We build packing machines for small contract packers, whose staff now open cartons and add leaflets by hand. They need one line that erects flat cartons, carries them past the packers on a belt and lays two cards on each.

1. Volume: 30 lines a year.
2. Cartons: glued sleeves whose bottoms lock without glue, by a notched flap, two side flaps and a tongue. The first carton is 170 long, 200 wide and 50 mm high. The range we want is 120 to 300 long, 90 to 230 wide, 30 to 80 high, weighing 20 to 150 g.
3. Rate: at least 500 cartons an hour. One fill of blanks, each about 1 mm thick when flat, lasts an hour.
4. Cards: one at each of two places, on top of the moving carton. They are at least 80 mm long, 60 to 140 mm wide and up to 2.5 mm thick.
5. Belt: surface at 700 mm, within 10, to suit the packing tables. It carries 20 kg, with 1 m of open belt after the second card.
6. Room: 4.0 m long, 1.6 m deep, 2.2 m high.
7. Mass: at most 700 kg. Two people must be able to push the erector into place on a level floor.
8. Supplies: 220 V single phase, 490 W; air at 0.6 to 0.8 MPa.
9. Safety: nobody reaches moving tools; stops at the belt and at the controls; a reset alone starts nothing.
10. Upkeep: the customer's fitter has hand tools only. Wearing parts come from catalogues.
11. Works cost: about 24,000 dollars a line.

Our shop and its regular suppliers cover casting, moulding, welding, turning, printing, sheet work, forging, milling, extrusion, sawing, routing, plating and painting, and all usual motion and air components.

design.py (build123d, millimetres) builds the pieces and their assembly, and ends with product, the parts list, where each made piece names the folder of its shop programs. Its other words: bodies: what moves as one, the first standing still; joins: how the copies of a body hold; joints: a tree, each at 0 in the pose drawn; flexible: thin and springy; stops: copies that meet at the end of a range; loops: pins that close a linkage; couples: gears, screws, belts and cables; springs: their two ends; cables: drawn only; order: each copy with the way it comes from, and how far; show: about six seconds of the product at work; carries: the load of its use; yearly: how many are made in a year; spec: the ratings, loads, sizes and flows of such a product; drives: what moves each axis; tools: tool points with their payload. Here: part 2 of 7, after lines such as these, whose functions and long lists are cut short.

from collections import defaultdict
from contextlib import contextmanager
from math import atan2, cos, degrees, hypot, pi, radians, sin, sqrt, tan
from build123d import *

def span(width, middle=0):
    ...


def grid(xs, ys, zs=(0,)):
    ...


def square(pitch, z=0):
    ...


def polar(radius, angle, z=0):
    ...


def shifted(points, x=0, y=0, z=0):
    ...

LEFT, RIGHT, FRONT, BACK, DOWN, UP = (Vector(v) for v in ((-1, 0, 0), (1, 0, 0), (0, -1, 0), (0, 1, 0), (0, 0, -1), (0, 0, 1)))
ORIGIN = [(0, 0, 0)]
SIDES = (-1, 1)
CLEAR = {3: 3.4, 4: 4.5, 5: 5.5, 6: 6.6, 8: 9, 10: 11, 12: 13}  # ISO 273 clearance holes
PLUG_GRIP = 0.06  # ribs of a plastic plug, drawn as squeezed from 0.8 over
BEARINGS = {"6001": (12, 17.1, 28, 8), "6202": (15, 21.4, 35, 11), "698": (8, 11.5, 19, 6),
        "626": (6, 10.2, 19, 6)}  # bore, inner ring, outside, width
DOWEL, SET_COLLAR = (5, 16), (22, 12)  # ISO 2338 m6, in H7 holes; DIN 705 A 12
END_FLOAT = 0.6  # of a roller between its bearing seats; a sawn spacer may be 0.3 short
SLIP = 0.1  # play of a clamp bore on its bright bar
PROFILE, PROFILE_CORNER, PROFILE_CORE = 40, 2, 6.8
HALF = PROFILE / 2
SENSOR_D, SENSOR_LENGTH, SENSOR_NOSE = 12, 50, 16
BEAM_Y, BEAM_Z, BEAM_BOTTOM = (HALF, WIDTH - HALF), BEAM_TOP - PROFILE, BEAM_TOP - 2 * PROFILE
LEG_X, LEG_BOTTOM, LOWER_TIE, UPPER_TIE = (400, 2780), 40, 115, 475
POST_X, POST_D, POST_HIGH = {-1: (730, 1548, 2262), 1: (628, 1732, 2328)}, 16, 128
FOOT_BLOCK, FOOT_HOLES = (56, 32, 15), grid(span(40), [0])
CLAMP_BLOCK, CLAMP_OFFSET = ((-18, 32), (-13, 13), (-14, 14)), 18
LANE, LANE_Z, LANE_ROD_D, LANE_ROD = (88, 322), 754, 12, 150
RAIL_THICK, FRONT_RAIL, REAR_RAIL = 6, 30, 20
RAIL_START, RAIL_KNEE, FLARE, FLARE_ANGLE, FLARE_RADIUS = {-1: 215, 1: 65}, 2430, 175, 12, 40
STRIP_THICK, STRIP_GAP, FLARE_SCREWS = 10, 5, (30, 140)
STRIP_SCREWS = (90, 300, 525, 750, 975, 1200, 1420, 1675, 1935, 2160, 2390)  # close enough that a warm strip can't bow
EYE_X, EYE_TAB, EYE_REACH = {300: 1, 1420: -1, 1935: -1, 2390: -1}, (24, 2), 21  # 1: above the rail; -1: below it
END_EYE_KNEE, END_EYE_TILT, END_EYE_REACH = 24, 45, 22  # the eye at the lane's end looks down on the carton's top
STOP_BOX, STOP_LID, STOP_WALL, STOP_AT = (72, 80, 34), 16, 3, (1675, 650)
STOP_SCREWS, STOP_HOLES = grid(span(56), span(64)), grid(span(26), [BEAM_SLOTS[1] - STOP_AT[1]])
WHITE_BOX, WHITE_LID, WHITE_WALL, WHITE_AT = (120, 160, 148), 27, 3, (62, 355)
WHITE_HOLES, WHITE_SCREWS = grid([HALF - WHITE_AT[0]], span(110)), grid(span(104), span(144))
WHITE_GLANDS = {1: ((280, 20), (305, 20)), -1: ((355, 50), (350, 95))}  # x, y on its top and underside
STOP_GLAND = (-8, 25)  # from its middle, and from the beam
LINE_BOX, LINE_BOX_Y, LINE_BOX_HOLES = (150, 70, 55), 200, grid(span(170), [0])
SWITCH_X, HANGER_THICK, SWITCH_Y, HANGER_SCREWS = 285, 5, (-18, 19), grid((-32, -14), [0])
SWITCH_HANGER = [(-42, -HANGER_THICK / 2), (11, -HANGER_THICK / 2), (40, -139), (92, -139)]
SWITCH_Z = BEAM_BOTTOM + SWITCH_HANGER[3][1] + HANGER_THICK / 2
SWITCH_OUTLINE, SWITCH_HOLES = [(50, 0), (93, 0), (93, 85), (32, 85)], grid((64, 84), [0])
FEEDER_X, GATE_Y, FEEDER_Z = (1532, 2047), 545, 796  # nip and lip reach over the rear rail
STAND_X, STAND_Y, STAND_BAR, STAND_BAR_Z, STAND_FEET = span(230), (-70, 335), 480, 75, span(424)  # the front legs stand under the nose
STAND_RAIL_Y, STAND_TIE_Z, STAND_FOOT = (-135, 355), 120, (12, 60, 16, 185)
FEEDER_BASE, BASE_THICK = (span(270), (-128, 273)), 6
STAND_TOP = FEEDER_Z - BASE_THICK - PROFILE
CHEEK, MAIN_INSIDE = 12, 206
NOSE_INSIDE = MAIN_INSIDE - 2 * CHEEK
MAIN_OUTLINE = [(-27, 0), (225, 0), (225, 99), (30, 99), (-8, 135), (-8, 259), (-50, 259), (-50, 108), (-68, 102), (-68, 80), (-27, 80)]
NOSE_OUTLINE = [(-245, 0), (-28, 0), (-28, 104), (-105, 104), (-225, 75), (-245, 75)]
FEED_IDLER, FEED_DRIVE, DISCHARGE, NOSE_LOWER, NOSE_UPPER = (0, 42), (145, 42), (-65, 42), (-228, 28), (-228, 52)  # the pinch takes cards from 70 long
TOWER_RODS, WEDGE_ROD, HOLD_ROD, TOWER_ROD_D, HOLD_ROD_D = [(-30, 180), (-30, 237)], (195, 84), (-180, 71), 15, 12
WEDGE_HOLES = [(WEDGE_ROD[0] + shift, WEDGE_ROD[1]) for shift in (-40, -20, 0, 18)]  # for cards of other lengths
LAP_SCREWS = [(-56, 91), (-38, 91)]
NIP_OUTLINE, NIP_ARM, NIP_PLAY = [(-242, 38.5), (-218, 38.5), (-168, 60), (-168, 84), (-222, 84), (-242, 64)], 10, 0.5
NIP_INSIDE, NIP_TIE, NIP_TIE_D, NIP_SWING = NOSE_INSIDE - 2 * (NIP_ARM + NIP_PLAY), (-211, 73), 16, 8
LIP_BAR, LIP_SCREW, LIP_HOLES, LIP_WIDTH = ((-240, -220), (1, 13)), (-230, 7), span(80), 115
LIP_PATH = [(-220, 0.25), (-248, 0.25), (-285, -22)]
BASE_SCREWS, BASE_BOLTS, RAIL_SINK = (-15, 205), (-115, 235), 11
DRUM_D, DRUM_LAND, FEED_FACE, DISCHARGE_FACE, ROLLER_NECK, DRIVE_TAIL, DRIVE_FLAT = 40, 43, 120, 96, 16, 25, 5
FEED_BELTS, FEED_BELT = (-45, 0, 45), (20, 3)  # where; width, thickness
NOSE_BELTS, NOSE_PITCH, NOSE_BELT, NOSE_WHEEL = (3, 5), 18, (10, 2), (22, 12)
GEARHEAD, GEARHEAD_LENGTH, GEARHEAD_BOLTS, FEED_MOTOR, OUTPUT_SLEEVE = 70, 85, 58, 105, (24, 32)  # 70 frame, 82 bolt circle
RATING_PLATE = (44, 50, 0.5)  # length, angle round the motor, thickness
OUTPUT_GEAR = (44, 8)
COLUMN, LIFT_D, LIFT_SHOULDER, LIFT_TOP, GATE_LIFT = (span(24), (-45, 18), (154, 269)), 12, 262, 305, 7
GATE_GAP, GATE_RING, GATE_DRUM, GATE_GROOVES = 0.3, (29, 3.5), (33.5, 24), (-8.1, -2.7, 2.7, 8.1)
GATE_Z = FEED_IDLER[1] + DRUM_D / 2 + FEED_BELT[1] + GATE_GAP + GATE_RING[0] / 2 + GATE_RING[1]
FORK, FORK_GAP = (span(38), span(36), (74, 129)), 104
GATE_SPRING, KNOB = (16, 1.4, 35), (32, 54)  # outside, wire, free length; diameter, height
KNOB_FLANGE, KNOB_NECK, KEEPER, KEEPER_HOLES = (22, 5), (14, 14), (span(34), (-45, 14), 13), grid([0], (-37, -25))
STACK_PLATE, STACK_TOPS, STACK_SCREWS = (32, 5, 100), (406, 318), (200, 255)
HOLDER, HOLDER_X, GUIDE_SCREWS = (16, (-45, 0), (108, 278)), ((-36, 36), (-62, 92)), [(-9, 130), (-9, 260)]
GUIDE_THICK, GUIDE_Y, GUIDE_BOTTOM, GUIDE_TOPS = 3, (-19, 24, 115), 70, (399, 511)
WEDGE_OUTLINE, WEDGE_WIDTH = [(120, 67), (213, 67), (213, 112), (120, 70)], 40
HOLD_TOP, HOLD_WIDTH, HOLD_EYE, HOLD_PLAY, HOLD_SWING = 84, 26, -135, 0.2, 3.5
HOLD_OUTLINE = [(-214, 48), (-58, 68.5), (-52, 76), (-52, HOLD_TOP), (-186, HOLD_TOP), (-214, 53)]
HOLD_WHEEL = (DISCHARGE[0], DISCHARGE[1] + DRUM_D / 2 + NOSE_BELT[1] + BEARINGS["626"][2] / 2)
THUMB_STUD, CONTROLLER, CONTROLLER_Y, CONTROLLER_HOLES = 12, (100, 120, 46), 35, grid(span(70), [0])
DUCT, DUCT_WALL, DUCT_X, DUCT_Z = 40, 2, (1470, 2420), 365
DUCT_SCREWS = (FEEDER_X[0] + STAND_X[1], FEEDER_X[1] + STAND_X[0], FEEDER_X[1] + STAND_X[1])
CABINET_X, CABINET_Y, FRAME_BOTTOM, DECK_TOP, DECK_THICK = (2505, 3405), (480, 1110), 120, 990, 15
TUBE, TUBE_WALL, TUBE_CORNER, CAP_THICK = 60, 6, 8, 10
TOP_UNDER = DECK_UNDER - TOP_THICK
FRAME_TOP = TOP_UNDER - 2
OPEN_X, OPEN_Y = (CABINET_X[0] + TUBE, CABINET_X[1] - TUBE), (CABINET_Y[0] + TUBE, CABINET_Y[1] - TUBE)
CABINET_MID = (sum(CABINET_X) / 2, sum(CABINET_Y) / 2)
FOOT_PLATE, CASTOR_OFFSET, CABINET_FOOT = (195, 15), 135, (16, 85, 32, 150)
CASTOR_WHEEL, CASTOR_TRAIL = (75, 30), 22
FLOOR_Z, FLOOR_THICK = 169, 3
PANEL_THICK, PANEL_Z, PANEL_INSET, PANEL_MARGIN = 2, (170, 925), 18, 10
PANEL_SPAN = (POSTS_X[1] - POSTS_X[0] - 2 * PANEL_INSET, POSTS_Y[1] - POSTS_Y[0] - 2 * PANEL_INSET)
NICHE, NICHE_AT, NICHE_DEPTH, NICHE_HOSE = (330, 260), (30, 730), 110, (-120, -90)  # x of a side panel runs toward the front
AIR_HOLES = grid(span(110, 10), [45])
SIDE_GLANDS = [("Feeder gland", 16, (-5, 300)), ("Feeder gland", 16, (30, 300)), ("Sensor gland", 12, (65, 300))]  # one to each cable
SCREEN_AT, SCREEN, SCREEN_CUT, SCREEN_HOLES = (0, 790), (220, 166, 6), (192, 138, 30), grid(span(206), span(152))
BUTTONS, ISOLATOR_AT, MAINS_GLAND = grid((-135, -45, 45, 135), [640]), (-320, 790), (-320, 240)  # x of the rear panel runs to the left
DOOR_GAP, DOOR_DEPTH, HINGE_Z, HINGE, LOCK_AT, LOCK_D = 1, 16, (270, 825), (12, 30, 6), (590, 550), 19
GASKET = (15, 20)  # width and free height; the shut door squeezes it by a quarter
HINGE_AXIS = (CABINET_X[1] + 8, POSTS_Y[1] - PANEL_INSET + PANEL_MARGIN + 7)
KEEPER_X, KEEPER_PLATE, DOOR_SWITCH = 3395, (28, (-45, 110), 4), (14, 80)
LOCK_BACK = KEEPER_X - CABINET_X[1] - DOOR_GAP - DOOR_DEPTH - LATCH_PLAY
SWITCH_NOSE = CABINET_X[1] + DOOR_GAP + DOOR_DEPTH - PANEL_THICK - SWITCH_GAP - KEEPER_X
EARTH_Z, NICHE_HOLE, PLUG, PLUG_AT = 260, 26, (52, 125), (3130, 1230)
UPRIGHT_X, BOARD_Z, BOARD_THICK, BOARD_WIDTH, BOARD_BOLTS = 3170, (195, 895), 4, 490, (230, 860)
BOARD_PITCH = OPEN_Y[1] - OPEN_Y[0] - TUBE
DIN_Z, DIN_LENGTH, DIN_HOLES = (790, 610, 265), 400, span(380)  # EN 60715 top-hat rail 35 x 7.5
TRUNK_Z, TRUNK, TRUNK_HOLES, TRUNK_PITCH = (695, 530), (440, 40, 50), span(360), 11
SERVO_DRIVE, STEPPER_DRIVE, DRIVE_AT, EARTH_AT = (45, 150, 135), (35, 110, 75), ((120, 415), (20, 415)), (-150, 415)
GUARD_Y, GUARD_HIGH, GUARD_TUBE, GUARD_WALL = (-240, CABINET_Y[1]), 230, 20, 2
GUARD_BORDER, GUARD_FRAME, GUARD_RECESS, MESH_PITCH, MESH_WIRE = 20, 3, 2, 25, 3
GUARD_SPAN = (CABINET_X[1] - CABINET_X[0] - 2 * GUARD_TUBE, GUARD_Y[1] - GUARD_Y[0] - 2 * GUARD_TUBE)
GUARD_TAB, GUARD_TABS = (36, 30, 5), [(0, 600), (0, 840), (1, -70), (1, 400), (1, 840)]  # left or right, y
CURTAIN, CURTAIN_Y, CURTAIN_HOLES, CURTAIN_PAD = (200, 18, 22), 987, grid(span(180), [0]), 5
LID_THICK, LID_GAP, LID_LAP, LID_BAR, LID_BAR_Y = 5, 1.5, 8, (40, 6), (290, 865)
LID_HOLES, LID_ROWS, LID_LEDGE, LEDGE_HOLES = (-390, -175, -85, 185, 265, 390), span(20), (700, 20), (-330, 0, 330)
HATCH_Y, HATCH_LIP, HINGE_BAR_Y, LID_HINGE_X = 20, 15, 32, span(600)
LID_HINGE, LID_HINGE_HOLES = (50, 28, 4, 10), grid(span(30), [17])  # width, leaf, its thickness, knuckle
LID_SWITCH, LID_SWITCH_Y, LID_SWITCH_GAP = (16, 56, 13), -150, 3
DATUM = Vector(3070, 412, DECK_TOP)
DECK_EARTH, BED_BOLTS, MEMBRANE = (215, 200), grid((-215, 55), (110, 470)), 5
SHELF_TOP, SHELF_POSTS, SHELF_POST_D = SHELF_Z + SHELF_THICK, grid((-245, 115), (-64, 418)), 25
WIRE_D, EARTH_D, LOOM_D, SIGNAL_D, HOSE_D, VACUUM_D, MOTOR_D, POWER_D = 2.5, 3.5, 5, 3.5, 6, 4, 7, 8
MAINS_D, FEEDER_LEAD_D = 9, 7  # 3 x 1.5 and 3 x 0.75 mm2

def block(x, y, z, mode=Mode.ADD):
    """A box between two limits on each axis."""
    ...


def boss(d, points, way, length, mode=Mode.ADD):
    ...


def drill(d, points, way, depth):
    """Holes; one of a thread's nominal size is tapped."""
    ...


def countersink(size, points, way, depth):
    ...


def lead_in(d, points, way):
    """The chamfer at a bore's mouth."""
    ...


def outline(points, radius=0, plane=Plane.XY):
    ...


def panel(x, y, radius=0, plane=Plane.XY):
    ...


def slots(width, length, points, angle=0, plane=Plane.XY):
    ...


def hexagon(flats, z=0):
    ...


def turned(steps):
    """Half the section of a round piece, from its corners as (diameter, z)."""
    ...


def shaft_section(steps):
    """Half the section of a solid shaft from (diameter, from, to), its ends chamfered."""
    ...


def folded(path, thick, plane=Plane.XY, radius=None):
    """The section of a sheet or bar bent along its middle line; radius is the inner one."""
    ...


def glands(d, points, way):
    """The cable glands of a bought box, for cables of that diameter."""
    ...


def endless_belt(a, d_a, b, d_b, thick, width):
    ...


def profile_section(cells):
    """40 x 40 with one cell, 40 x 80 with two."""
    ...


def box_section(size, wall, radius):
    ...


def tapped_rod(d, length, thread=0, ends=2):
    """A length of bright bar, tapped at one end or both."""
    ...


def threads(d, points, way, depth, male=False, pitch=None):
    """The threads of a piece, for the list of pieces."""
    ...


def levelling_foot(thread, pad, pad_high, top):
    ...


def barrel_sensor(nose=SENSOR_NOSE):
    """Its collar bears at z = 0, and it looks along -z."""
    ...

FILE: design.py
def post_foot(d):
    length, wide, high = FOOT_BLOCK
    with BuildPart() as part:
        extrude(panel(span(length), span(wide), 8), high)
        drill(d + SLIP, ORIGIN, UP, high)
        drill(CLEAR[6], FOOT_HOLES, UP, high)
        drill(5, [(0, 0, high / 2)], FRONT, wide / 2)
    return part.part


def make_lane_post_foot():
    return post_foot(POST_D)


def make_lane_post():
    return tapped_rod(POST_D, POST_HIGH)


def make_cross_clamp():
    x, y, z = CLAMP_BLOCK
    with BuildPart() as part:
        extrude(panel(x, y, 2, Plane.XY.offset(z[0])), z[1] - z[0])
        drill(POST_D + SLIP, [(0, 0, z[0])], UP, z[1] - z[0])
        drill(LANE_ROD_D + SLIP, [(CLAMP_OFFSET, y[0], 0)], BACK, y[1] - y[0])
        drill(6, ORIGIN, LEFT, -x[0])
        drill(6, [(CLAMP_OFFSET, 0, 0)], UP, z[1])
    return part.part


def make_lane_rod():
    return tapped_rod(LANE_ROD_D, LANE_ROD, 5, ends=1)


def rail_path(side):
    """From the knee, on the rail's middle line; side -1 is the front."""
    return [(RAIL_START[side] - RAIL_KNEE, 0), (0, 0), polar(FLARE, side * FLARE_ANGLE)[:2]]


def lane_rod_x(side):
    return [x - side * CLAMP_OFFSET for x in POST_X[side]]


def lane_rail(side, high):
    with BuildPart() as part:
        extrude(folded(rail_path(side), RAIL_THICK, radius=FLARE_RADIUS - RAIL_THICK / 2), high / 2, both=True)
        countersink(5, [(x - RAIL_KNEE, -side * RAIL_THICK / 2, 0) for x in lane_rod_x(side)], BACK * side, RAIL_THICK)
        if side > 0:
            drill(CLEAR[4], [(x - RAIL_KNEE, -RAIL_THICK, 0) for x in STRIP_SCREWS], BACK, 2 * RAIL_THICK)
            with Locations(Rot(0, 0, FLARE_ANGLE)):
                drill(CLEAR[4], grid(FLARE_SCREWS, [-RAIL_THICK]), BACK, 2 * RAIL_THICK)
    return part.part


def make_front_rail():
    return lane_rail(-1, FRONT_RAIL)


def make_rear_rail():
    return lane_rail(1, REAR_RAIL)


def wear_strip(x, holes):
    with BuildPart() as part:
        block(x, (-STRIP_THICK, 0), span(REAR_RAIL))
        drill(4, grid(holes, [0]), FRONT, STRIP_THICK)
    return part.part


def make_wear_strip():
    return wear_strip((RAIL_START[1] - RAIL_KNEE - STRIP_GAP, 0), [x - RAIL_KNEE for x in STRIP_SCREWS])


def make_entry_strip():
    return wear_strip((0, FLARE), FLARE_SCREWS)


def make_eye_tab():  # it clears the belt with the rail set for the lowest carton
    wide, thick = EYE_TAB
    with BuildPart() as part:
        extrude(panel((-10, EYE_REACH + 10), span(wide), 3), thick)
        drill(CLEAR[4], ORIGIN, UP, thick)
        drill(SENSOR_D + 0.5, [(EYE_REACH, 0)], UP, thick)
    return part.part


END_EYE = Pos(END_EYE_KNEE, 0, EYE_TAB[1] / 2) * Rot(0, END_EYE_TILT, 0) * Pos(END_EYE_REACH, 0, EYE_TAB[1] / 2)  # on its tab's outer face


def make_end_eye_tab():
    wide, thick = EYE_TAB
    rise, lean, _ = polar(END_EYE_REACH + wide / 2, -END_EYE_TILT)
    with BuildPart() as part:
        extrude(folded([(-10, thick / 2), (END_EYE_KNEE, thick / 2), (END_EYE_KNEE + rise, thick / 2 + lean)], thick, Plane.XZ), wide / 2, both=True)
        drill(CLEAR[4], ORIGIN, UP, thick)
        with Locations(END_EYE):
            drill(SENSOR_D + 0.5, ORIGIN, DOWN, thick)
    return part.part


def make_stop_box():
    wide, high, deep = STOP_BOX
    with BuildPart() as part:
        extrude(panel(span(wide), span(high), 5), deep)
        block(span(wide - 2 * STOP_WALL), span(high - 2 * STOP_WALL), (STOP_WALL, deep), Mode.SUBTRACT)
        boss(12, STOP_SCREWS, UP, deep)
        drill(4, shifted(STOP_SCREWS, z=deep), DOWN, 12)
        drill(CLEAR[6], STOP_HOLES, UP, STOP_WALL)
        glands(LOOM_D, [(STOP_GLAND[0], -high / 2, STOP_GLAND[1])], FRONT)
    return part.part


def make_stop_box_lid():
    wide, high, _ = STOP_BOX
    with BuildPart() as part:
        extrude(panel(span(wide), span(high), 5), STOP_LID)
        fillet(part.edges().group_by(Axis.Z)[-1], 2)
        block(span(wide - 2 * STOP_WALL), span(high - 2 * STOP_WALL), (0, STOP_LID - STOP_WALL), Mode.SUBTRACT)
        boss(12, STOP_SCREWS, UP, STOP_LID - STOP_WALL)
        drill(CLEAR[4], STOP_SCREWS, UP, STOP_LID)
        drill(8, shifted(STOP_SCREWS, z=STOP_LID), DOWN, 4)
        drill(22, ORIGIN, UP, STOP_LID)
    return part.part


def mushroom():
    with BuildPart() as part:
        revolve(turned([(0, -20), (22, -20), (22, 0), (28, 0), (28, 12), (40, 14), (40, 22), (30, 27), (0, 29)]), Axis.Z)
    return part.part


def make_stop_button():
    return mushroom()


def make_white_box():
    wide, high, deep = WHITE_BOX
    with BuildPart() as part:
        extrude(panel(span(wide), span(high), 4), deep)
        block(span(wide - 2 * WHITE_WALL), span(high - 2 * WHITE_WALL), (WHITE_WALL, deep), Mode.SUBTRACT)
        block((-15, 45), span(100), (WHITE_WALL, 115))  # the controller
        drill(CLEAR[6], WHITE_HOLES, UP, WHITE_WALL)
        boss(12, shifted(WHITE_SCREWS, z=deep), DOWN, 20)
        drill(4, shifted(WHITE_SCREWS, z=deep), DOWN, 12)
        for side, d in ((1, LOOM_D), (-1, POWER_D)):
            glands(d, [(y - WHITE_AT[0], side * high / 2, LEG_X[0] - HALF - x) for x, y in WHITE_GLANDS[side]], BACK * side)
    return part.part


def make_white_box_lid():
    wide, high, _ = WHITE_BOX
    with BuildPart() as part:
        extrude(panel(span(wide), span(high), 4), WHITE_LID)
        block(span(wide - 2 * WHITE_WALL), span(high - 2 * WHITE_WALL), (0, WHITE_LID - WHITE_WALL), Mode.SUBTRACT)
        boss(12, WHITE_SCREWS, UP, WHITE_LID)
        drill(CLEAR[4], WHITE_SCREWS, UP, WHITE_LID)
        drill(8, shifted(WHITE_SCREWS, z=WHITE_LID), DOWN, WHITE_LID - 6)
    return part.part


def make_line_junction_box():  # its glands are not drawn
    length, high, deep = LINE_BOX
    with BuildPart() as part:
        extrude(panel(span(length), span(high), 6), deep)
        extrude(panel(span(length + 40), span(high / 2), 6), 4)
        drill(CLEAR[6], LINE_BOX_HOLES, UP, 4)
    return part.part


def make_switch_hanger():
    with BuildPart() as part:
        extrude(folded(SWITCH_HANGER, HANGER_THICK, Plane.XZ.offset(-SWITCH_Y[1])), SWITCH_Y[1] - SWITCH_Y[0])
        drill(CLEAR[6], HANGER_SCREWS, DOWN, HANGER_THICK)
        drill(CLEAR[5], shifted(SWITCH_HOLES, z=SWITCH_Z - BEAM_BOTTOM), DOWN, HANGER_THICK)
    return part.part


def make_motor_switch():  # its toggle and glands are not drawn
    with BuildPart() as part:
        extrude(outline(SWITCH_OUTLINE, 4, Plane.XZ.offset(-60)), 75)
        drill(5, SWITCH_HOLES, UP, 10)
    return part.part


# ---- Feeders

def across(points, x):
    """Points given as (y, z), in the plane at that x."""
    return [(x, y, z) for y, z in points]


def make_stand_bar():
    with BuildPart() as part:
        extrude(profile_section(1), STAND_BAR / 2, both=True)
        drill(CLEAR[12], grid([-HALF], [0], STAND_FEET), RIGHT, PROFILE)
    return part.part


def make_stand_leg():
    with BuildPart() as part:
        extrude(profile_section(1), STAND_TOP - STAND_BAR_Z - HALF)
        drill(8, ORIGIN, UP, 26)
    return part.part


def make_stand_tie():
    with BuildPart() as part:
        extrude(profile_section(1), STAND_Y[1] - STAND_Y[0] - PROFILE)
    return part.part


def make_stand_rail():
    with BuildPart() as part:
        extrude(profile_section(1), STAND_RAIL_Y[1] - STAND_RAIL_Y[0])
        for d, depth in ((CLEAR[8], PROFILE), (14, RAIL_SINK)):
            drill(d, grid([HALF], [0], [y - STAND_RAIL_Y[0] for y in STAND_Y]), LEFT, depth)
    return part.part


def make_stand_foot():
    return levelling_foot(*STAND_FOOT)


CHEEK_FEET = grid(span(MAIN_INSIDE + CHEEK), BASE_SCREWS, [-BASE_THICK]) + grid(span(NOSE_INSIDE + CHEEK), DISCHARGE[:1], [-BASE_THICK])


def make_feeder_base():
    with BuildPart() as part:
        extrude(panel(*FEEDER_BASE, 3), -BASE_THICK)
        drill(CLEAR[6], grid(STAND_X, BASE_BOLTS), DOWN, BASE_THICK)
        countersink(5, CHEEK_FEET, UP, BASE_THICK)
    return part.part


def bearing_seats(number, points, outward):
    """Those on the right are deeper than the bearing is wide, so that no screw clamps through the balls."""
    _, inner, outside, width = BEARINGS[number]
    drill(outside, across(points, 0), outward, width + END_FLOAT * (outward.X > 0))
    lead_in(outside, across(points, 0), outward)
    drill(round((inner + outside) / 2 - 1), across(points, 0), outward, CHEEK)


def gearhead_screws(centre):
    return [(centre[0] + y, centre[1] + z) for y, z, _ in square(GEARHEAD_BOLTS)]


def main_cheek(side):
    """x = 0 is its inner face; the left one carries the motor."""
    outward = RIGHT * side
    with BuildPart() as part:
        extrude(outline(MAIN_OUTLINE, plane=Plane.YZ), CHEEK, dir=outward)
        fillet(part.edges().filter_by(Axis.X).filter_by(lambda e: e.center().Z > 1), 6)
        bearing_seats("6001", [FEED_IDLER, FEED_DRIVE], outward)
        drill(CLEAR[6], across(TOWER_RODS + WEDGE_HOLES, 0), outward, CHEEK)
        drill(CLEAR[5], across(LAP_SCREWS + (gearhead_screws(FEED_DRIVE) if side < 0 else []), 0), outward, CHEEK)
        drill(5, grid([side * CHEEK / 2], BASE_SCREWS), UP, 15)
    return part.part


def nose_cheek(side):
    outward = RIGHT * side
    with BuildPart() as part:
        extrude(outline(NOSE_OUTLINE, 3, Plane.YZ), CHEEK, dir=outward)
        bearing_seats("6001", [DISCHARGE], outward)
        bearing_seats("698", [NOSE_LOWER], outward)
        drill(CLEAR[5], across([LIP_SCREW, HOLD_ROD] + (gearhead_screws(DISCHARGE) if side < 0 else []), 0), outward, CHEEK)
        drill(5, across(LAP_SCREWS, 0), outward, CHEEK)
        drill(5, [(side * CHEEK / 2, DISCHARGE[0], 0)], UP, 15)
    return part.part


def make_left_main_cheek():
    return main_cheek(-1)


def make_right_main_cheek():
    return main_cheek(1)


def make_left_nose_cheek():
    return nose_cheek(-1)


def make_right_nose_cheek():
    return nose_cheek(1)


def nip_arm(side):
    """x = 0 is its inner face."""
    outward = RIGHT * side
    with BuildPart() as part:
        extrude(outline(NIP_OUTLINE, 5, Plane.YZ), NIP_ARM, dir=outward)
        bearing_seats("698", [NOSE_UPPER], outward)
        drill(HOLD_ROD_D + SLIP, across([HOLD_ROD], 0), outward, NIP_ARM)
        lead_in(HOLD_ROD_D + SLIP, across([HOLD_ROD], 0), outward)
        countersink(6, across([NIP_TIE], side * NIP_ARM), -outward, NIP_ARM)
    return part.part


def make_left_nip_arm():
    return nip_arm(-1)


def make_right_nip_arm():
    return nip_arm(1)


def make_nip_tie():
    return tapped_rod(NIP_TIE_D, NIP_INSIDE, 6)


def make_feeder_gearhead():
    with BuildPart() as part:
        extrude(panel(span(GEARHEAD), span(GEARHEAD), 5), -GEARHEAD_LENGTH)
        drill(OUTPUT_SLEEVE[0] + 0.1, ORIGIN, DOWN, OUTPUT_SLEEVE[1])
        drill(OUTPUT_GEAR[0] + 1, [(0, 0, -OUTPUT_SLEEVE[1] - 0.1)], UP, OUTPUT_GEAR[1] + 0.2)
        drill(5, square(GEARHEAD_BOLTS), DOWN, 14)
    return part.part


def make_feeder_motor():
    front, back = -GEARHEAD_LENGTH, -GEARHEAD_LENGTH - FEED_MOTOR
    with BuildPart() as part:
        revolve(turned([(0, front), (GEARHEAD, front), (GEARHEAD, back + 42), (80, back + 42), (80, back + 10), (66, back), (0, back)]), Axis.Z)
        extrude(panel(span(GEARHEAD), span(GEARHEAD), 5, Plane.XY.offset(front)), -12)
        block(span(36), (-GEARHEAD / 2 - 14, -25), (front - 50, front - 14))
    return part.part


def make_motor_rating_plate():
    long, angle, thick = RATING_PLATE
    with BuildPart() as part:
        revolve(panel((GEARHEAD / 2, GEARHEAD / 2 + thick), span(long, -GEARHEAD_LENGTH - 36), plane=Plane.XZ.rotated((0, 0, 170 - angle / 2))),
                Axis.Z, angle)
    return part.part


def make_feeder_output():
    d, length = OUTPUT_SLEEVE
    with BuildPart() as part:
        boss(d, [(0, 0, -1)], DOWN, length - 1)
        boss(OUTPUT_GEAR[0], [(0, 0, -length)], UP, OUTPUT_GEAR[1])
        drill(BEARINGS["6001"][0], ORIGIN, DOWN, length - 3)
        block(span(10), (DRIVE_FLAT, 7), (-length, -4))
    return part.part


def drum_roller(inside, face, driven, belts, belt_width):
    """Along z, which lies toward the right; a driven one has a flatted tail at the left."""
    journal, _, _, width = BEARINGS["6001"]
    end = inside / 2
    left = -end - (CHEEK + DRIVE_TAIL if driven else width)
    with BuildPart() as part:
        revolve(shaft_section([(journal, left, -end), (ROLLER_NECK, -end, -face / 2), (DRUM_LAND, -face / 2, face / 2), (ROLLER_NECK, face / 2, end),
                (journal, end, end + width)]), Axis.Z)
        for z in belts:
            revolve(panel((DRUM_D / 2, DRUM_LAND), span(belt_width + 1, z), plane=Plane.XZ), Axis.Z, mode=Mode.SUBTRACT)
        if driven:
            block(span(journal), (DRIVE_FLAT, journal), (left, -end - CHEEK - 2), Mode.SUBTRACT)
    return part.part


def make_feed_drive_roller():
    return drum_roller(MAIN_INSIDE, FEED_FACE, True, FEED_BELTS, FEED_BELT[0])


def make_feed_idler_roller():
    return drum_roller(MAIN_INSIDE, FEED_FACE, False, FEED_BELTS, FEED_BELT[0])


def make_discharge_roller():
    return drum_roller(NOSE_INSIDE, DISCHARGE_FACE, True, nose_belt_x(NOSE_BELTS[1]), NOSE_BELT[0])


def nose_belt_x(count):
    return [(k - (count - 1) / 2) * NOSE_PITCH for k in range(count)]


def nose_roller(count, inside=NOSE_INSIDE):
    journal, inner, _, width = BEARINGS["698"]
    end, step_in = inside / 2, inside / 2 - 3
    with BuildPart() as part:
        revolve(shaft_section([(journal, -end - width, -end), (inner - 0.5, -end, -step_in), (ROLLER_NECK, -step_in, step_in),
                (inner - 0.5, step_in, end), (journal, end, end + width)]), Axis.Z)
        boss(NOSE_WHEEL[0], [(0, 0, x - NOSE_WHEEL[1] / 2) for x in nose_belt_x(count)], UP, NOSE_WHEEL[1])
    return part.part


def make_narrow_nose_roller():
    return nose_roller(NOSE_BELTS[0])


def make_wide_nose_roller():
    return nose_roller(NOSE_BELTS[1])


def make_narrow_nip_roller():
    return nose_roller(NOSE_BELTS[0], NIP_INSIDE)


def make_wide_nip_roller():
    return nose_roller(NOSE_BELTS[1], NIP_INSIDE)


def make_feed_belt():
    return endless_belt(FEED_IDLER, DRUM_D, FEED_DRIVE, DRUM_D, FEED_BELT[1], FEED_BELT[0])


def make_discharge_belt():
    return endless_belt(DISCHARGE, DRUM_D, NOSE_LOWER, NOSE_WHEEL[0], NOSE_BELT[1], NOSE_BELT[0])


def make_tower_rod():
    return tapped_rod(TOWER_ROD_D, MAIN_INSIDE, 6)


def make_hold_down_rod():
    return tapped_rod(HOLD_ROD_D, NOSE_INSIDE, 5)


def make_set_collar():
    d, wide = SET_COLLAR
    with BuildPart() as part:
        Cylinder(d / 2, wide)
        Hole(HOLD_ROD_D / 2)
        drill(6, ORIGIN, RIGHT, d)
    return part.part


def make_lip_bar():
    with BuildPart() as part:
        block(span(NOSE_INSIDE), *LIP_BAR)
        for side in SIDES:
            drill(5, across([LIP_SCREW], side * NOSE_INSIDE / 2), LEFT * side, 18)
        drill(4, grid(LIP_HOLES, [LIP_SCREW[0]], [LIP_BAR[1][0]]), UP, LIP_BAR[1][1] - LIP_BAR[1][0])
    return part.part


def make_discharge_lip():
    with BuildPart() as part:
        extrude(folded(LIP_PATH, 1.5, Plane.YZ), LIP_WIDTH / 2, both=True)
        drill(CLEAR[4], grid(LIP_HOLES, [LIP_SCREW[0]], [LIP_BAR[1][0]]), DOWN, 1.5)
    return part.part


def rod_clamp(x, front):
    """The bores for both tower rods, and a screw to each from the front."""
    drill(TOWER_ROD_D + SLIP + 0.1, across(TOWER_RODS, x[0]), RIGHT, x[1] - x[0])
    drill(5, [(0, front, z) for _, z in TOWER_RODS], BACK, TOWER_RODS[0][0] - front)


def make_gate_column():
    x, y, z = COLUMN
    with BuildPart() as part:
        block(x, y, z)
        rod_clamp(x, y[0])
        drill(LIFT_D, [(0, 0, z[0])], UP, z[1] - z[0])
        drill(3, grid([0], [y[1]], STACK_SCREWS), FRONT, 9)
        drill(4, shifted(KEEPER_HOLES, z=z[1]), DOWN, 12)
    return part.part


def make_gate_fork():
    x, y, z = FORK
    with BuildPart() as part:
        block(x, y, z)
        block(span(GATE_DRUM[1]), y, (z[0], FORK_GAP + 4), Mode.SUBTRACT)
        fillet(part.edges().filter_by(Axis.Y).group_by(Axis.Z)[1], 6)
        drill(CLEAR[6], [(0, 0, GATE_Z)], LEFT, x[1])
        drill(6, [(0, 0, GATE_Z)], RIGHT, x[1])
        drill(8, [(0, 0, z[1])], DOWN, z[1] - FORK_GAP)
    return part.part


def make_gate_drum():
    with BuildPart() as part:
        boss(GATE_DRUM[0], [(0, 0, -GATE_DRUM[1] / 2)], UP, GATE_DRUM[1])
        for z in GATE_GROOVES:
            revolve(panel((GATE_RING[0] / 2, GATE_DRUM[0]), span(4.2, z), plane=Plane.XZ), Axis.Z, mode=Mode.SUBTRACT)
        drill(CLEAR[6], [(0, 0, -GATE_DRUM[1] / 2)], UP, GATE_DRUM[1])
    return part.part


def make_gate_ring():  # drawn as stretched on the drum, which keeps it from turning with the card
    with BuildPart() as part:
        Torus(sum(GATE_RING) / 2, GATE_RING[1] / 2)
    return part.part


def make_lift_shaft():
    foot, relief = FORK[2][1], 3
    with BuildPart() as part:
        revolve(shaft_section([(8, foot - 16, foot - relief), (6, foot - relief, foot), (LIFT_D - 0.05, foot, LIFT_SHOULDER),
                (6, LIFT_SHOULDER, LIFT_SHOULDER + relief), (8, LIFT_SHOULDER + relief, LIFT_TOP)]), Axis.Z)
    return part.part


LIFT_THREADS = threads(8, [(0, 0, FORK[2][1] - 16)], UP, 13, True) + threads(8, [(0, 0, LIFT_TOP)], DOWN, LIFT_TOP - LIFT_SHOULDER - 3, True)


def make_gate_spring():
    with BuildPart() as part:
        boss(GATE_SPRING[0], ORIGIN, UP, COLUMN[2][0] - FORK[2][1])
        Hole(GATE_SPRING[0] / 2 - GATE_SPRING[1])
    return part.part


def make_gate_knob():
    d, high = KNOB
    with BuildPart() as part:
        revolve(shaft_section([(KNOB_FLANGE[0], 0, KNOB_FLANGE[1]), (KNOB_NECK[0], KNOB_FLANGE[1], KNOB_NECK[1]), (d, KNOB_NECK[1], high)]), Axis.Z)
        drill(8, ORIGIN, UP, high)
    return part.part


def make_knob_keeper():
    x, y, high = KEEPER
    with BuildPart() as part:
        block(x, y, (0, high))
        extrude(slots(KNOB_NECK[0] + 0.4, 2 * y[1], [(0, y[1])], 90), high, mode=Mode.SUBTRACT)
        extrude(slots(KNOB_FLANGE[0] + 1, 2 * y[1], [(0, y[1])], 90), KNOB_FLANGE[1] + 0.1, mode=Mode.SUBTRACT)
        drill(CLEAR[4], KEEPER_HOLES, UP, high)
    return part.part


def stack_plate(top):
    wide, thick, bottom = STACK_PLATE
    with BuildPart() as part:
        extrude(panel(span(wide), (bottom, top), 3, Plane.XZ), thick, dir=BACK)
        countersink(3, grid([0], [thick], STACK_SCREWS), FRONT, thick)
    return part.part


def make_tall_stack_plate():
    return stack_plate(STACK_TOPS[0])


def make_short_stack_plate():
    return stack_plate(STACK_TOPS[1])


def make_guide_holder():
    wide, y, z = HOLDER
    with BuildPart() as part:
        block(span(wide), y, z)
        rod_clamp(span(wide), y[0])
        drill(4, across(GUIDE_SCREWS, -wide / 2), RIGHT, wide)
    return part.part


def side_guide(top, flange=0):
    front, knee, back = GUIDE_Y
    shoulder = HOLDER[2][1]
    upper = [(back, top), (knee, top), (knee, shoulder)] if top > shoulder else [(back, top)]
    with BuildPart() as part:
        extrude(outline([(front, HOLDER[2][0]), (knee, GUIDE_BOTTOM), (back, GUIDE_BOTTOM), *upper, (front, shoulder)], 3, Plane.YZ), GUIDE_THICK / 2,
                both=True)
        if flange:
            extrude(folded([(0, knee + 10), (0, knee - 1.5 * GUIDE_THICK), (flange, knee - 1.5 * GUIDE_THICK)], GUIDE_THICK,
                    Plane.XY.offset(shoulder + 12), GUIDE_THICK), top - shoulder - 18)
        drill(CLEAR[4], across(GUIDE_SCREWS, -GUIDE_THICK), RIGHT, 2 * GUIDE_THICK)
    return part.part


def make_side_guide():
    return side_guide(GUIDE_TOPS[0])


def make_tall_side_guide():
    return side_guide(GUIDE_TOPS[1], flange=14)


def make_low_side_guide():
    return side_guide(HOLDER[2][1])


def make_thumb_screw():
    with BuildPart() as part:
        revolve(turned([(0, -THUMB_STUD), (5, -THUMB_STUD), (5, 0), (11, 0), (11, 5), (21, 6), (21, 14), (17, 16), (0, 16)]), Axis.Z)
    return part.part

def make_wedge():
    with BuildPart() as part:
        extrude(outline(WEDGE_OUTLINE, 1, Plane.YZ), WEDGE_WIDTH / 2, both=True)
        drill(TOWER_ROD_D + SLIP + 0.1, across([WEDGE_ROD], -WEDGE_WIDTH / 2), RIGHT, WEDGE_WIDTH)
        drill(5, across([WEDGE_ROD], 0), BACK, WEDGE_OUTLINE[1][0] - WEDGE_ROD[0])
    return part.part


def make_hold_down_arm():
    with BuildPart() as part:
        extrude(outline(HOLD_OUTLINE, 2, Plane.YZ), HOLD_WIDTH / 2, both=True)
        drill(HOLD_ROD_D + SLIP, across([HOLD_ROD], -HOLD_WIDTH / 2), RIGHT, HOLD_WIDTH)
        lead_in(HOLD_ROD_D + SLIP, across([HOLD_ROD], HOLD_WIDTH / 2), LEFT)
        drill(6, across([HOLD_WHEEL], -HOLD_WIDTH / 2), RIGHT, HOLD_WIDTH)
        drill(SENSOR_D, [(0, HOLD_EYE, HOLD_TOP)], DOWN, HOLD_TOP - HOLD_OUTLINE[0][1])
    return part.part


def make_feeder_controller():
    wide, high, deep = CONTROLLER
    with BuildPart() as part:
        extrude(panel(span(wide), span(high, 22), 4), deep)
        boss(18, grid(span(44), [55], [deep]), UP, 10)
        drill(CLEAR[6], CONTROLLER_HOLES, UP, deep)
        drill(11, shifted(CONTROLLER_HOLES, z=deep), DOWN, deep - 10)
    return part.part


def make_cable_duct():
    with BuildPart() as part:
        extrude(box_section(DUCT, DUCT_WALL, 1), DUCT_X[1] - DUCT_X[0])
        drill(CLEAR[6], grid([0], [0], [x - DUCT_X[0] for x in DUCT_SCREWS]), LEFT, DUCT)
        drill(12.5, grid([0], [0], [x - DUCT_X[0] for x in DUCT_SCREWS]), RIGHT, DUCT)
        drill(20, grid([0], [0], [x - DUCT_X[0] for x in FEEDER_X]), BACK, DUCT)
    return part.part


# ---- Cabinet

def frame_tube(length):
    extrude(box_section(TUBE, TUBE_WALL, TUBE_CORNER), length)


def make_corner_post():
    heights = [z - FRAME_BOTTOM for z in PANEL_Z]
    with BuildPart() as part:
        frame_tube(TOP_UNDER - CAP_THICK - FRAME_BOTTOM)
        drill(5, grid([PANEL_INSET], [-TUBE / 2], heights), BACK, TUBE_WALL)
        drill(5, grid([-TUBE / 2], [PANEL_INSET], heights), RIGHT, TUBE_WALL)
    return part.part


def make_long_frame_rail():
    with BuildPart() as part:
        frame_tube(OPEN_X[1] - OPEN_X[0])
        drill(4.5, [(0, 0, TUBE)], BACK, TUBE)  # vent
    return part.part


def make_short_frame_rail():
    with BuildPart() as part:
        frame_tube(OPEN_Y[1] - OPEN_Y[0])
        drill(4.5, [(0, 0, TUBE)], BACK, TUBE)  # vent
    return part.part


def make_board_upright():
    with BuildPart() as part:
        frame_tube(FRAME_TOP - FLOOR_Z - FLOOR_THICK)
        drill(6, grid([TUBE / 2], [0], [z - FLOOR_Z - FLOOR_THICK for z in BOARD_BOLTS]), LEFT, TUBE_WALL)
    return part.part


def make_deck_pad():
    with BuildPart() as part:
        extrude(panel(span(TUBE), span(TUBE), TUBE_CORNER), CAP_THICK)
        Hole(5)
    return part.part


def make_foot_plate():
    length, thick = FOOT_PLATE
    with BuildPart() as part:
        extrude(panel((-TUBE / 2, length - TUBE / 2), span(TUBE), TUBE_CORNER), -thick)
        drill(CABINET_FOOT[0], ORIGIN, DOWN, thick)
        drill(12, [(CASTOR_OFFSET, 0)], DOWN, thick)
    return part.part


def make_cabinet_floor():
    with BuildPart() as part:
        extrude(panel(span(OPEN_X[1] - OPEN_X[0]), span(OPEN_Y[1] - OPEN_Y[0]), 8), FLOOR_THICK)
    return part.part


def make_cabinet_foot():
    return levelling_foot(*CABINET_FOOT)


def make_castor_fork():
    d, wide = CASTOR_WHEEL
    axle = d / 2 + FOOT_PLATE[1] - FRAME_BOTTOM
    with BuildPart() as part:
        extrude(outline([(-28, -18), (28, -18), (14 - CASTOR_TRAIL, axle - 12), (-14 - CASTOR_TRAIL, axle - 12)], 4, Plane.YZ), wide / 2 + 5,
                both=True)
        block(span(wide + 2), span(2 * d), (axle - d, -24), Mode.SUBTRACT)
        boss(10, [(-wide / 2 - 9, -CASTOR_TRAIL, axle)], RIGHT, wide + 18)
        boss(58, [(0, 0, -7)], DOWN, 12)
        extrude(hexagon(19), -7)
        boss(12, ORIGIN, UP, FOOT_PLATE[1] - 1)
    return part.part


def make_castor_wheel():
    d, wide = CASTOR_WHEEL
    with BuildPart() as part:
        with Locations((0, -CASTOR_TRAIL, d / 2 + FOOT_PLATE[1] - FRAME_BOTTOM)):
            Cylinder(d / 2, wide, rotation=(0, 90, 0))
            fillet(part.edges().filter_by(GeomType.CIRCLE), 5)
            Cylinder(5, wide, rotation=(0, 90, 0), mode=Mode.SUBTRACT)
    return part.part


def cover_panel(pitch):
    """x across from its middle, y the height above the floor, z outward."""
    extrude(panel(span(pitch + 2 * PANEL_MARGIN), (PANEL_Z[0] - PANEL_MARGIN, PANEL_Z[1] + PANEL_MARGIN), 3), PANEL_THICK)
    drill(CLEAR[5], grid(span(pitch), PANEL_Z), UP, PANEL_THICK)


def make_front_panel():
    with BuildPart() as part:
        cover_panel(PANEL_SPAN[0])
    return part.part


def make_rear_panel():
    with BuildPart() as part:
        cover_panel(PANEL_SPAN[0])
        extrude(panel(span(SCREEN_CUT[0] + 1, SCREEN_AT[0]), span(SCREEN_CUT[1] + 1, SCREEN_AT[1]), 1), PANEL_THICK, mode=Mode.SUBTRACT)
        drill(CLEAR[4], shifted(SCREEN_HOLES, *SCREEN_AT), UP, PANEL_THICK)
        drill(22.5, [*BUTTONS, ISOLATOR_AT], UP, PANEL_THICK)  # IEC 60947-5-1 button holes
        drill(20.5, [MAINS_GLAND], UP, PANEL_THICK)
    return part.part


def make_left_panel():
    with BuildPart() as part:
        cover_panel(PANEL_SPAN[1])
        extrude(panel(span(NICHE[0] - 2 * PANEL_THICK, NICHE_AT[0]), span(NICHE[1] - 2 * PANEL_THICK, NICHE_AT[1]), 2), PANEL_THICK,
                mode=Mode.SUBTRACT)
        for _, thread, point in SIDE_GLANDS:
            drill(thread + 0.5, [point], UP, PANEL_THICK)
    return part.part


def make_air_niche():
    middle, bend = -PANEL_THICK / 2, 1.5 * PANEL_THICK
    with BuildPart() as part:
        for (wide, other), plane in ((NICHE, Plane.XZ), (NICHE[::-1], Plane.YZ)):
            extrude(folded([(-wide / 2, NICHE_DEPTH), (-wide / 2, middle), (wide / 2, middle), (wide / 2, NICHE_DEPTH)], PANEL_THICK, plane),
                    other / 2 - bend - 1, both=True)
        drill(CLEAR[5], AIR_HOLES, DOWN, PANEL_THICK)
        drill(NICHE_HOLE, [NICHE_HOSE], DOWN, PANEL_THICK)
    return part.part


def make_air_unit():
    x, y = AIR_HOLES[0][0] / 2 + AIR_HOLES[1][0] / 2, AIR_HOLES[0][1]
    with BuildPart() as part:
        block(span(130, x), (y - 45, y + 10), (0, 4))
        block(span(230, x), (y - 55, y - 15), (4, 58))
        boss(42, grid(span(110, x), [y - 55], [32]), FRONT, 90)
        boss(36, [(x, y - 15, 34)], BACK, 55)
        boss(42, [(x, y - 35, 58)], UP, 22)
        block(span(30, x - 98), (y - 15, y + 40), (14, 48))
        drill(CLEAR[5], AIR_HOLES, UP, 4)
    return part.part


def cable_gland(thread, cable):
    """Drawn tight on its cable."""
    with BuildPart() as part:
        extrude(hexagon(thread + 4), 6)
        boss(thread, [(0, 0, -10)], UP, thread + 12)
        Hole(cable / 2)
    return part.part


def make_cable_gland():
    return cable_gland(20, MAINS_D)


def make_feeder_gland():
    return cable_gland(16, FEEDER_LEAD_D)


def make_sensor_gland():
    return cable_gland(12, SIGNAL_D)


def grommet(d, thick, length=0, passes=()):
    """For a hole of that diameter, or a slot along y, in a plate under z = 0. With cables as (point, diameter), a membrane seals round each."""
    with BuildPart() as part:
        for wide, low, high, mode in ((d, -thick, 0, Mode.ADD), (d + 8, 0, 2, Mode.ADD), (d + 8, -thick - 2, -thick, Mode.ADD),
                (d - 6, -thick - 2, 2, Mode.SUBTRACT), *[(d, *span(MEMBRANE, -thick / 2), Mode.ADD)] * bool(passes)):
            if length:
                extrude(slots(wide, length, ORIGIN, 90, Plane.XY.offset(low)), high - low, mode=mode)
            else:
                boss(wide, [(0, 0, low)], UP, high - low, mode)
        for point, cable in passes:
            drill(cable, [point], DOWN, thick)
    return part.part


def make_niche_grommet():
    return grommet(NICHE_HOLE, PANEL_THICK)


def make_mains_plug():
    d, length = PLUG
    with BuildPart() as part:
        revolve(turned([(0, 0), (22, 0), (26, 22), (d, 40), (d, length - 37), (43.5, length - 37), (43.5, length), (38, length), (38, length - 36),
                (0, length - 36)]), Axis.Z)
        for angle, pin in ((90, 7), (210, 5), (330, 5)):
            boss(pin, [polar(8.75, angle, length - 36)], UP, 35)
    return part.part


def ring_nut(d):
    with BuildPart() as part:
        extrude(hexagon(d + 6), 5)
        Hole(d / 2)
    return part.part


def make_gland_nut():
    return ring_nut(20)


def make_feeder_gland_nut():
    return ring_nut(16)


def make_sensor_gland_nut():
    return ring_nut(12)


def make_button_nut():
    return ring_nut(22)


def panel_button(d, high):
    with BuildPart() as part:
        boss(22, ORIGIN, DOWN, 38)
        boss(29, ORIGIN, UP, 8)
        boss(d, [(0, 0, 8)], UP, high)
        fillet(part.edges().group_by(Axis.Z)[-1], 2)
    return part.part


def make_push_button():
    return panel_button(23, 4)


def make_rear_stop_button():
    return panel_button(40, 16)


def make_isolator():
    with BuildPart() as part:
        boss(22, ORIGIN, DOWN, 38)
        extrude(panel(span(64), span(64), 5), 8)
        boss(46, ORIGIN, UP, 20)
        block(span(10), span(46), (20, 34))
    return part.part


def make_touch_screen():
    wide, high, thick = SCREEN
    with BuildPart() as part:
        extrude(panel(span(wide), span(high), 5), thick)
        block(span(SCREEN_CUT[0]), span(SCREEN_CUT[1]), (-SCREEN_CUT[2], 0))
        block(span(154), span(86), (thick - 1, thick), Mode.SUBTRACT)
        drill(4, SCREEN_HOLES, UP, thick - 1)
    return part.part


DOOR = (span(PANEL_SPAN[1] + 2 * PANEL_MARGIN), (PANEL_Z[0] - PANEL_MARGIN, PANEL_Z[1] + PANEL_MARGIN))


def make_door():  # a pan with four flanges
    face, corner = DOOR_GAP + DOOR_DEPTH - PANEL_THICK / 2, 2 * PANEL_THICK + 0.5
    with BuildPart() as part:
        for (low, high), (start, end), plane, way in ((*DOOR, Plane.XZ, BACK), (*DOOR[::-1], Plane.YZ, RIGHT)):
            first, last = low + PANEL_THICK / 2, high - PANEL_THICK / 2
            extrude(folded([(first, DOOR_GAP), (first, face), (last, face), (last, DOOR_GAP)], PANEL_THICK,
                    plane.offset(plane.z_dir.dot(way) * (start + corner))), end - start - 2 * corner, dir=way)
        drill(LOCK_D + 0.2, [(LOCK_AT[0] - CABINET_MID[1], LOCK_AT[1])], UP, 2 * DOOR_DEPTH)
    return part.part


def make_door_gasket():
    wide, high = GASKET
    skin, edge = Plane.XY.offset(DOOR_GAP + DOOR_DEPTH - PANEL_THICK), 2 * PANEL_THICK + 0.5
    with BuildPart() as part:
        for inset, mode in ((edge, Mode.ADD), (edge + wide, Mode.SUBTRACT)):
            extrude(panel(*[(low + inset, top - inset) for low, top in DOOR], plane=skin), -high, mode=mode)
    return part.part


def make_hinge_base():
    d, high, pin = HINGE
    with BuildPart() as part:
        boss(d, ORIGIN, DOWN, high)
        block((CABINET_X[1] - HINGE_AXIS[0], 0), span(pin), (-high, 0))
        drill(pin, ORIGIN, DOWN, high)
    return part.part


def make_hinge_cap():
    d, high, pin = HINGE
    with BuildPart() as part:
        boss(d, ORIGIN, UP, high)
        block(span(pin), (-7, 0), (0, high))
        drill(pin + 0.1, ORIGIN, UP, high)
    return part.part


def make_hinge_pin():
    d, high, pin = HINGE
    with BuildPart() as part:
        revolve(shaft_section([(pin, 5 - high, high + 0.3), (d - 2, high + 0.3, high + 3.3)]), Axis.Z)
    return part.part


def make_lock_body():
    with BuildPart() as part:
        boss(28, ORIGIN, UP, 4)
        boss(LOCK_D, ORIGIN, DOWN, -LOCK_BACK - 0.1)
        Hole(5.05)
    return part.part


def make_lock_plug():
    with BuildPart() as part:
        boss(10, [(0, 0, LOCK_BACK)], UP, 4.1 - LOCK_BACK)
        boss(16, [(0, 0, 4.1)], UP, 3)
        block(span(5), span(28), (7, 18))
        block(span(7), span(7), (LOCK_BACK - 2, LOCK_BACK))
        drill(5, [(0, 0, LOCK_BACK - 2)], UP, 12)
    return part.part


def make_lock_tongue():  # its ramp draws the door onto the gasket
    with BuildPart() as part:
        extrude(slots(17, 30, [(-15, 0)]), -3)
        extrude(outline([(0, 0), (8.5, 0), (20, -6), (20, -9), (8.5, -3), (0, -3)], 0, Plane.YZ.offset(-39)), 25, dir=RIGHT)
        block(span(7.1), span(7.1), (-3, 0), Mode.SUBTRACT)
    return part.part


def make_lock_nut():
    return ring_nut(LOCK_D)


def make_door_keeper():
    wide, high, thick = KEEPER_PLATE
    with BuildPart() as part:
        block((0, wide), high, (0, thick))
        drill(SENSOR_D + 0.5, [DOOR_SWITCH], UP, thick)
    return part.part


def make_door_switch():
    return barrel_sensor(SWITCH_NOSE)


# ---- Switchgear

def drive_holes(size):
    return grid([0], span(size[1] + 14))


def make_mounting_board():
    with BuildPart() as part:
        extrude(panel(span(BOARD_WIDTH), BOARD_Z, 5), -BOARD_THICK)
        drill(CLEAR[6], grid(span(BOARD_PITCH), BOARD_BOLTS), DOWN, BOARD_THICK)
        drill(4, grid(DIN_HOLES, DIN_Z) + grid(TRUNK_HOLES, TRUNK_Z), DOWN, BOARD_THICK)
        for size, at in zip((SERVO_DRIVE, STEPPER_DRIVE), DRIVE_AT):
            drill(4, shifted(drive_holes(size), *at), DOWN, BOARD_THICK)
        drill(CLEAR[6], [EARTH_AT], DOWN, BOARD_THICK)
    return part.part


def make_din_rail():
    half = [(12.5, 1), (12.5, 7.5), (17.5, 7.5), (17.5, 6.5), (13.5, 6.5), (13.5, 0)]
    with BuildPart() as part:
        extrude(outline(half + [(-y, z) for y, z in half[::-1]], plane=Plane.YZ), DIN_LENGTH / 2, both=True)
        drill(CLEAR[4], grid(DIN_HOLES, [0]), UP, 1)
    return part.part


def din_device(wide, high, deep):
    """A case with terminal steps, and a clip for the top-hat rail."""
    with BuildPart() as part:
        block(span(wide), span(high), (4, 0.7 * deep))
        block(span(wide), span(high / 2), (4, deep))
        block(span(wide), span(29), (4, 7.5), Mode.SUBTRACT)
        block(span(wide), span(35), (6.5, 7.5), Mode.SUBTRACT)
    return part.part


DIN_SIZE = {  # width, height, depth
    "PLC": (150, 90, 83), "PLC extension": (60, 90, 83), "Safety relay": (45, 98, 115), "Power supply": (55, 125, 115),
    "Leakage breaker": (36, 84, 75), "Breaker": (18, 84, 75), "Contactor": (45, 78, 95), "Run contactor": (18, 84, 68),
    "Relay bank": (96, 76, 68), "Fuse bank": (33, 72, 60), "Terminal strip": (300, 50, 47),
}
DIN_ROWS = [["PLC", "PLC extension", "Safety relay", "Power supply"],
        ["Leakage breaker", *["Breaker"] * 3, *["Contactor"] * 2, "Run contactor", "Relay bank", "Fuse bank"], ["Terminal strip"]]


def make_plc():
    return din_device(*DIN_SIZE["PLC"])


def make_plc_extension():
    return din_device(*DIN_SIZE["PLC extension"])


def make_safety_relay():
    return din_device(*DIN_SIZE["Safety relay"])


def make_power_supply():
    return din_device(*DIN_SIZE["Power supply"])


def make_leakage_breaker():
    return din_device(*DIN_SIZE["Leakage breaker"])


def make_breaker():
    return din_device(*DIN_SIZE["Breaker"])


def make_contactor():
    return din_device(*DIN_SIZE["Contactor"])


def make_run_contactor():
    return din_device(*DIN_SIZE["Run contactor"])


def make_relay_bank():
    return din_device(*DIN_SIZE["Relay bank"])


def make_fuse_bank():
    return din_device(*DIN_SIZE["Fuse bank"])


def make_terminal_strip():
    return din_device(*DIN_SIZE["Terminal strip"])


def make_wiring_duct():
    length, wide, deep = TRUNK
    with BuildPart() as part:
        block(span(length), span(wide), (0, deep))
        block(span(length), span(wide - 4), (2, deep), Mode.SUBTRACT)
        with GridLocations(TRUNK_PITCH, 1, length // TRUNK_PITCH - 1, 1):
            block(span(6), span(wide), (12, deep), Mode.SUBTRACT)
        drill(CLEAR[4], grid(TRUNK_HOLES, [0]), UP, 2)
    return part.part


def eared_case(size):
    """A case on a 4 mm plate with a hole at each end."""
    wide, high, deep = size
    with BuildPart() as part:
        block(span(wide), span(high + 26), (0, 4))
        extrude(panel(span(wide), span(high), 2), deep)
        drill(CLEAR[4], drive_holes(size), UP, 4)
    return part.part


def make_servo_drive():
    return eared_case(SERVO_DRIVE)


def make_stepper_drive():
    return eared_case(STEPPER_DRIVE)


# ---- Guard

def guard_tube(length):
    extrude(box_section(GUARD_TUBE, GUARD_WALL, GUARD_WALL), length / 2, both=True)


def make_guard_post():
    with BuildPart() as part:
        guard_tube(GUARD_HIGH)
    return part.part


def make_tube_cap():
    with BuildPart() as part:
        extrude(panel(span(GUARD_TUBE), span(GUARD_TUBE), GUARD_WALL), 1.5)
        rib = span(GUARD_TUBE - 2 * GUARD_WALL + PLUG_GRIP)
        extrude(panel(span(12), span(12), 1), -12)
        for z in (-3, -7, -11):
            extrude(panel(rib, rib, 1, Plane.XY.offset(z)), -1)
    return part.part


def make_guard_end_rail():
    with BuildPart() as part:
        guard_tube(GUARD_SPAN[0])
        drill(3.4, ORIGIN, BACK, GUARD_TUBE)  # vent
    return part.part


def make_guard_side_rail():
    with BuildPart() as part:
        guard_tube(GUARD_SPAN[1])
        drill(3.4, ORIGIN, RIGHT, GUARD_TUBE)  # vent
    return part.part


def mesh_frame(length):
    high = GUARD_HIGH - 2 * GUARD_TUBE
    with BuildPart() as part:
        extrude(panel(span(length), span(high), 2), GUARD_FRAME)
        extrude(panel(span(length - 2 * GUARD_BORDER), span(high - 2 * GUARD_BORDER), 2), GUARD_FRAME, mode=Mode.SUBTRACT)
    return part.part


def wire_mesh(length):  # square wires in one plane
    across_count, up_count = int((length - GUARD_BORDER) // MESH_PITCH), int((GUARD_HIGH - 2 * GUARD_TUBE - 10) // MESH_PITCH)
    with BuildPart() as part:
        with BuildSketch():
            Rectangle(across_count * MESH_PITCH + MESH_WIRE, up_count * MESH_PITCH + MESH_WIRE)
            with GridLocations(MESH_PITCH, MESH_PITCH, across_count, up_count):
                Rectangle(MESH_PITCH - MESH_WIRE, MESH_PITCH - MESH_WIRE, mode=Mode.SUBTRACT)
        extrude(amount=-MESH_WIRE)
    return part.part


def make_end_mesh_frame():
    return mesh_frame(GUARD_SPAN[0])


def make_side_mesh_frame():
    return mesh_frame(GUARD_SPAN[1])


def make_end_mesh():
    return wire_mesh(GUARD_SPAN[0])


def make_side_mesh():
    return wire_mesh(GUARD_SPAN[1])


def make_guard_tab():
    length, wide, thick = GUARD_TAB
    with BuildPart() as part:
        block((-length * 2 / 3, length / 3), span(wide), (0, thick))
        drill(CLEAR[6], ORIGIN, UP, thick)
    return part.part


def make_light_curtain():
    length, wide, deep = CURTAIN
    with BuildPart() as part:
        block(span(length), span(wide), (0, 4))
        block(span(length - 36), span(wide), (0, deep))
        drill(CLEAR[4], CURTAIN_HOLES, UP, 4)
    return part.part


def make_curtain_pad():
    with BuildPart() as part:
        block(span(CURTAIN[0]), span(GUARD_TUBE - 2 * GUARD_WALL), (-CURTAIN_PAD, 0))
        drill(4, CURTAIN_HOLES, DOWN, CURTAIN_PAD)
    return part.part


def lid_bar(length, wide, holes):
    with BuildPart() as part:
        block(span(length), span(wide), (-LID_BAR[1], 0))
        drill(5, holes, DOWN, LID_BAR[1])
    return part.part


def hinge_screws(side):
    """In the hatch (-1) and in the front lid (1)."""
    return [(x + across_x, HATCH_Y + side * y, 0) for x in LID_HINGE_X for across_x, y, _ in LID_HINGE_HOLES]


def make_lid_bar():
    return lid_bar(GUARD_SPAN[0], LID_BAR[0], grid(LID_HOLES, LID_ROWS))


def make_hinge_bar():
    return lid_bar(GUARD_SPAN[0], LID_BAR[0], shifted(hinge_screws(1), y=-HINGE_BAR_Y))


def make_lid_ledge():
    return lid_bar(*LID_LEDGE, grid(LEDGE_HOLES, [0]))


def on_lids(points):
    """From the erector's origin to that of the lids."""
    return shifted(points, DATUM.X - CABINET_MID[0], DATUM.Y)


LID_X, LEDGE_Y = span(GUARD_SPAN[0] + 2 * LID_LAP), GUARD_Y[1] - GUARD_TUBE - LID_LEDGE[1] / 2
MIDDLE_LIDS_Y, MIDDLE_ROWS = (LID_BAR_Y[0] + LID_GAP / 2, LID_BAR_Y[1] - LID_GAP / 2), (LID_BAR_Y[0] + LID_ROWS[1], LID_BAR_Y[1] + LID_ROWS[0])
LID_POSTS, POST_NOTCH = on_lids(SHELF_POSTS), SHELF_POST_D + 2 * LID_GAP
THROAT_X = (LID_POSTS[0][0] + POST_NOTCH / 2, LID_POSTS[-1][0] - POST_NOTCH / 2)  # it slides out to the rear between the magazine's posts
LID_SCREWS = {
    "Throat lid": grid(LID_HOLES[2:4], MIDDLE_ROWS), "Left lid": grid(LID_HOLES[:2], MIDDLE_ROWS), "Right lid": grid(LID_HOLES[4:], MIDDLE_ROWS),
    "Rear lid": grid(LID_HOLES, [LID_BAR_Y[1] + LID_ROWS[1]]) + grid(LEDGE_HOLES, [LEDGE_Y]),
    "Front lid": grid(LID_HOLES, [LID_BAR_Y[0] + LID_ROWS[0]]),
}
ACTUATOR_AT = (GUARD_SPAN[0] / 2 - CURTAIN_PAD - LID_SWITCH[2] - LID_SWITCH_GAP - LID_SWITCH[0] / 2, LID_SWITCH_Y)


def lid(section, holes, thick=LID_THICK, d=CLEAR[6]):
    extrude(section, thick)
    drill(d, holes, UP, thick)


def make_hatch():  # over the folders; its lip lies on the front rail and gives a hold
    lip, front, knee, rear = GUARD_SPAN[0] / 2 - 10, GUARD_Y[0] - HATCH_LIP, GUARD_Y[0] + GUARD_TUBE + LID_GAP, HATCH_Y - LID_GAP
    half = [(lip, front), (lip, knee), (LID_X[1], knee), (LID_X[1], rear)]
    with BuildPart() as part:
        lid(outline(half + [(-x, y) for x, y in half[::-1]], 4), hinge_screws(-1) + shifted(drive_holes(LID_SWITCH), *ACTUATOR_AT),
                d=CLEAR[5])
    return part.part


def make_front_lid():
    with BuildPart() as part:
        lid(panel(LID_X, (HATCH_Y + LID_GAP, LID_BAR_Y[0] - LID_GAP / 2), 4), LID_SCREWS["Front lid"] + hinge_screws(1))
    return part.part
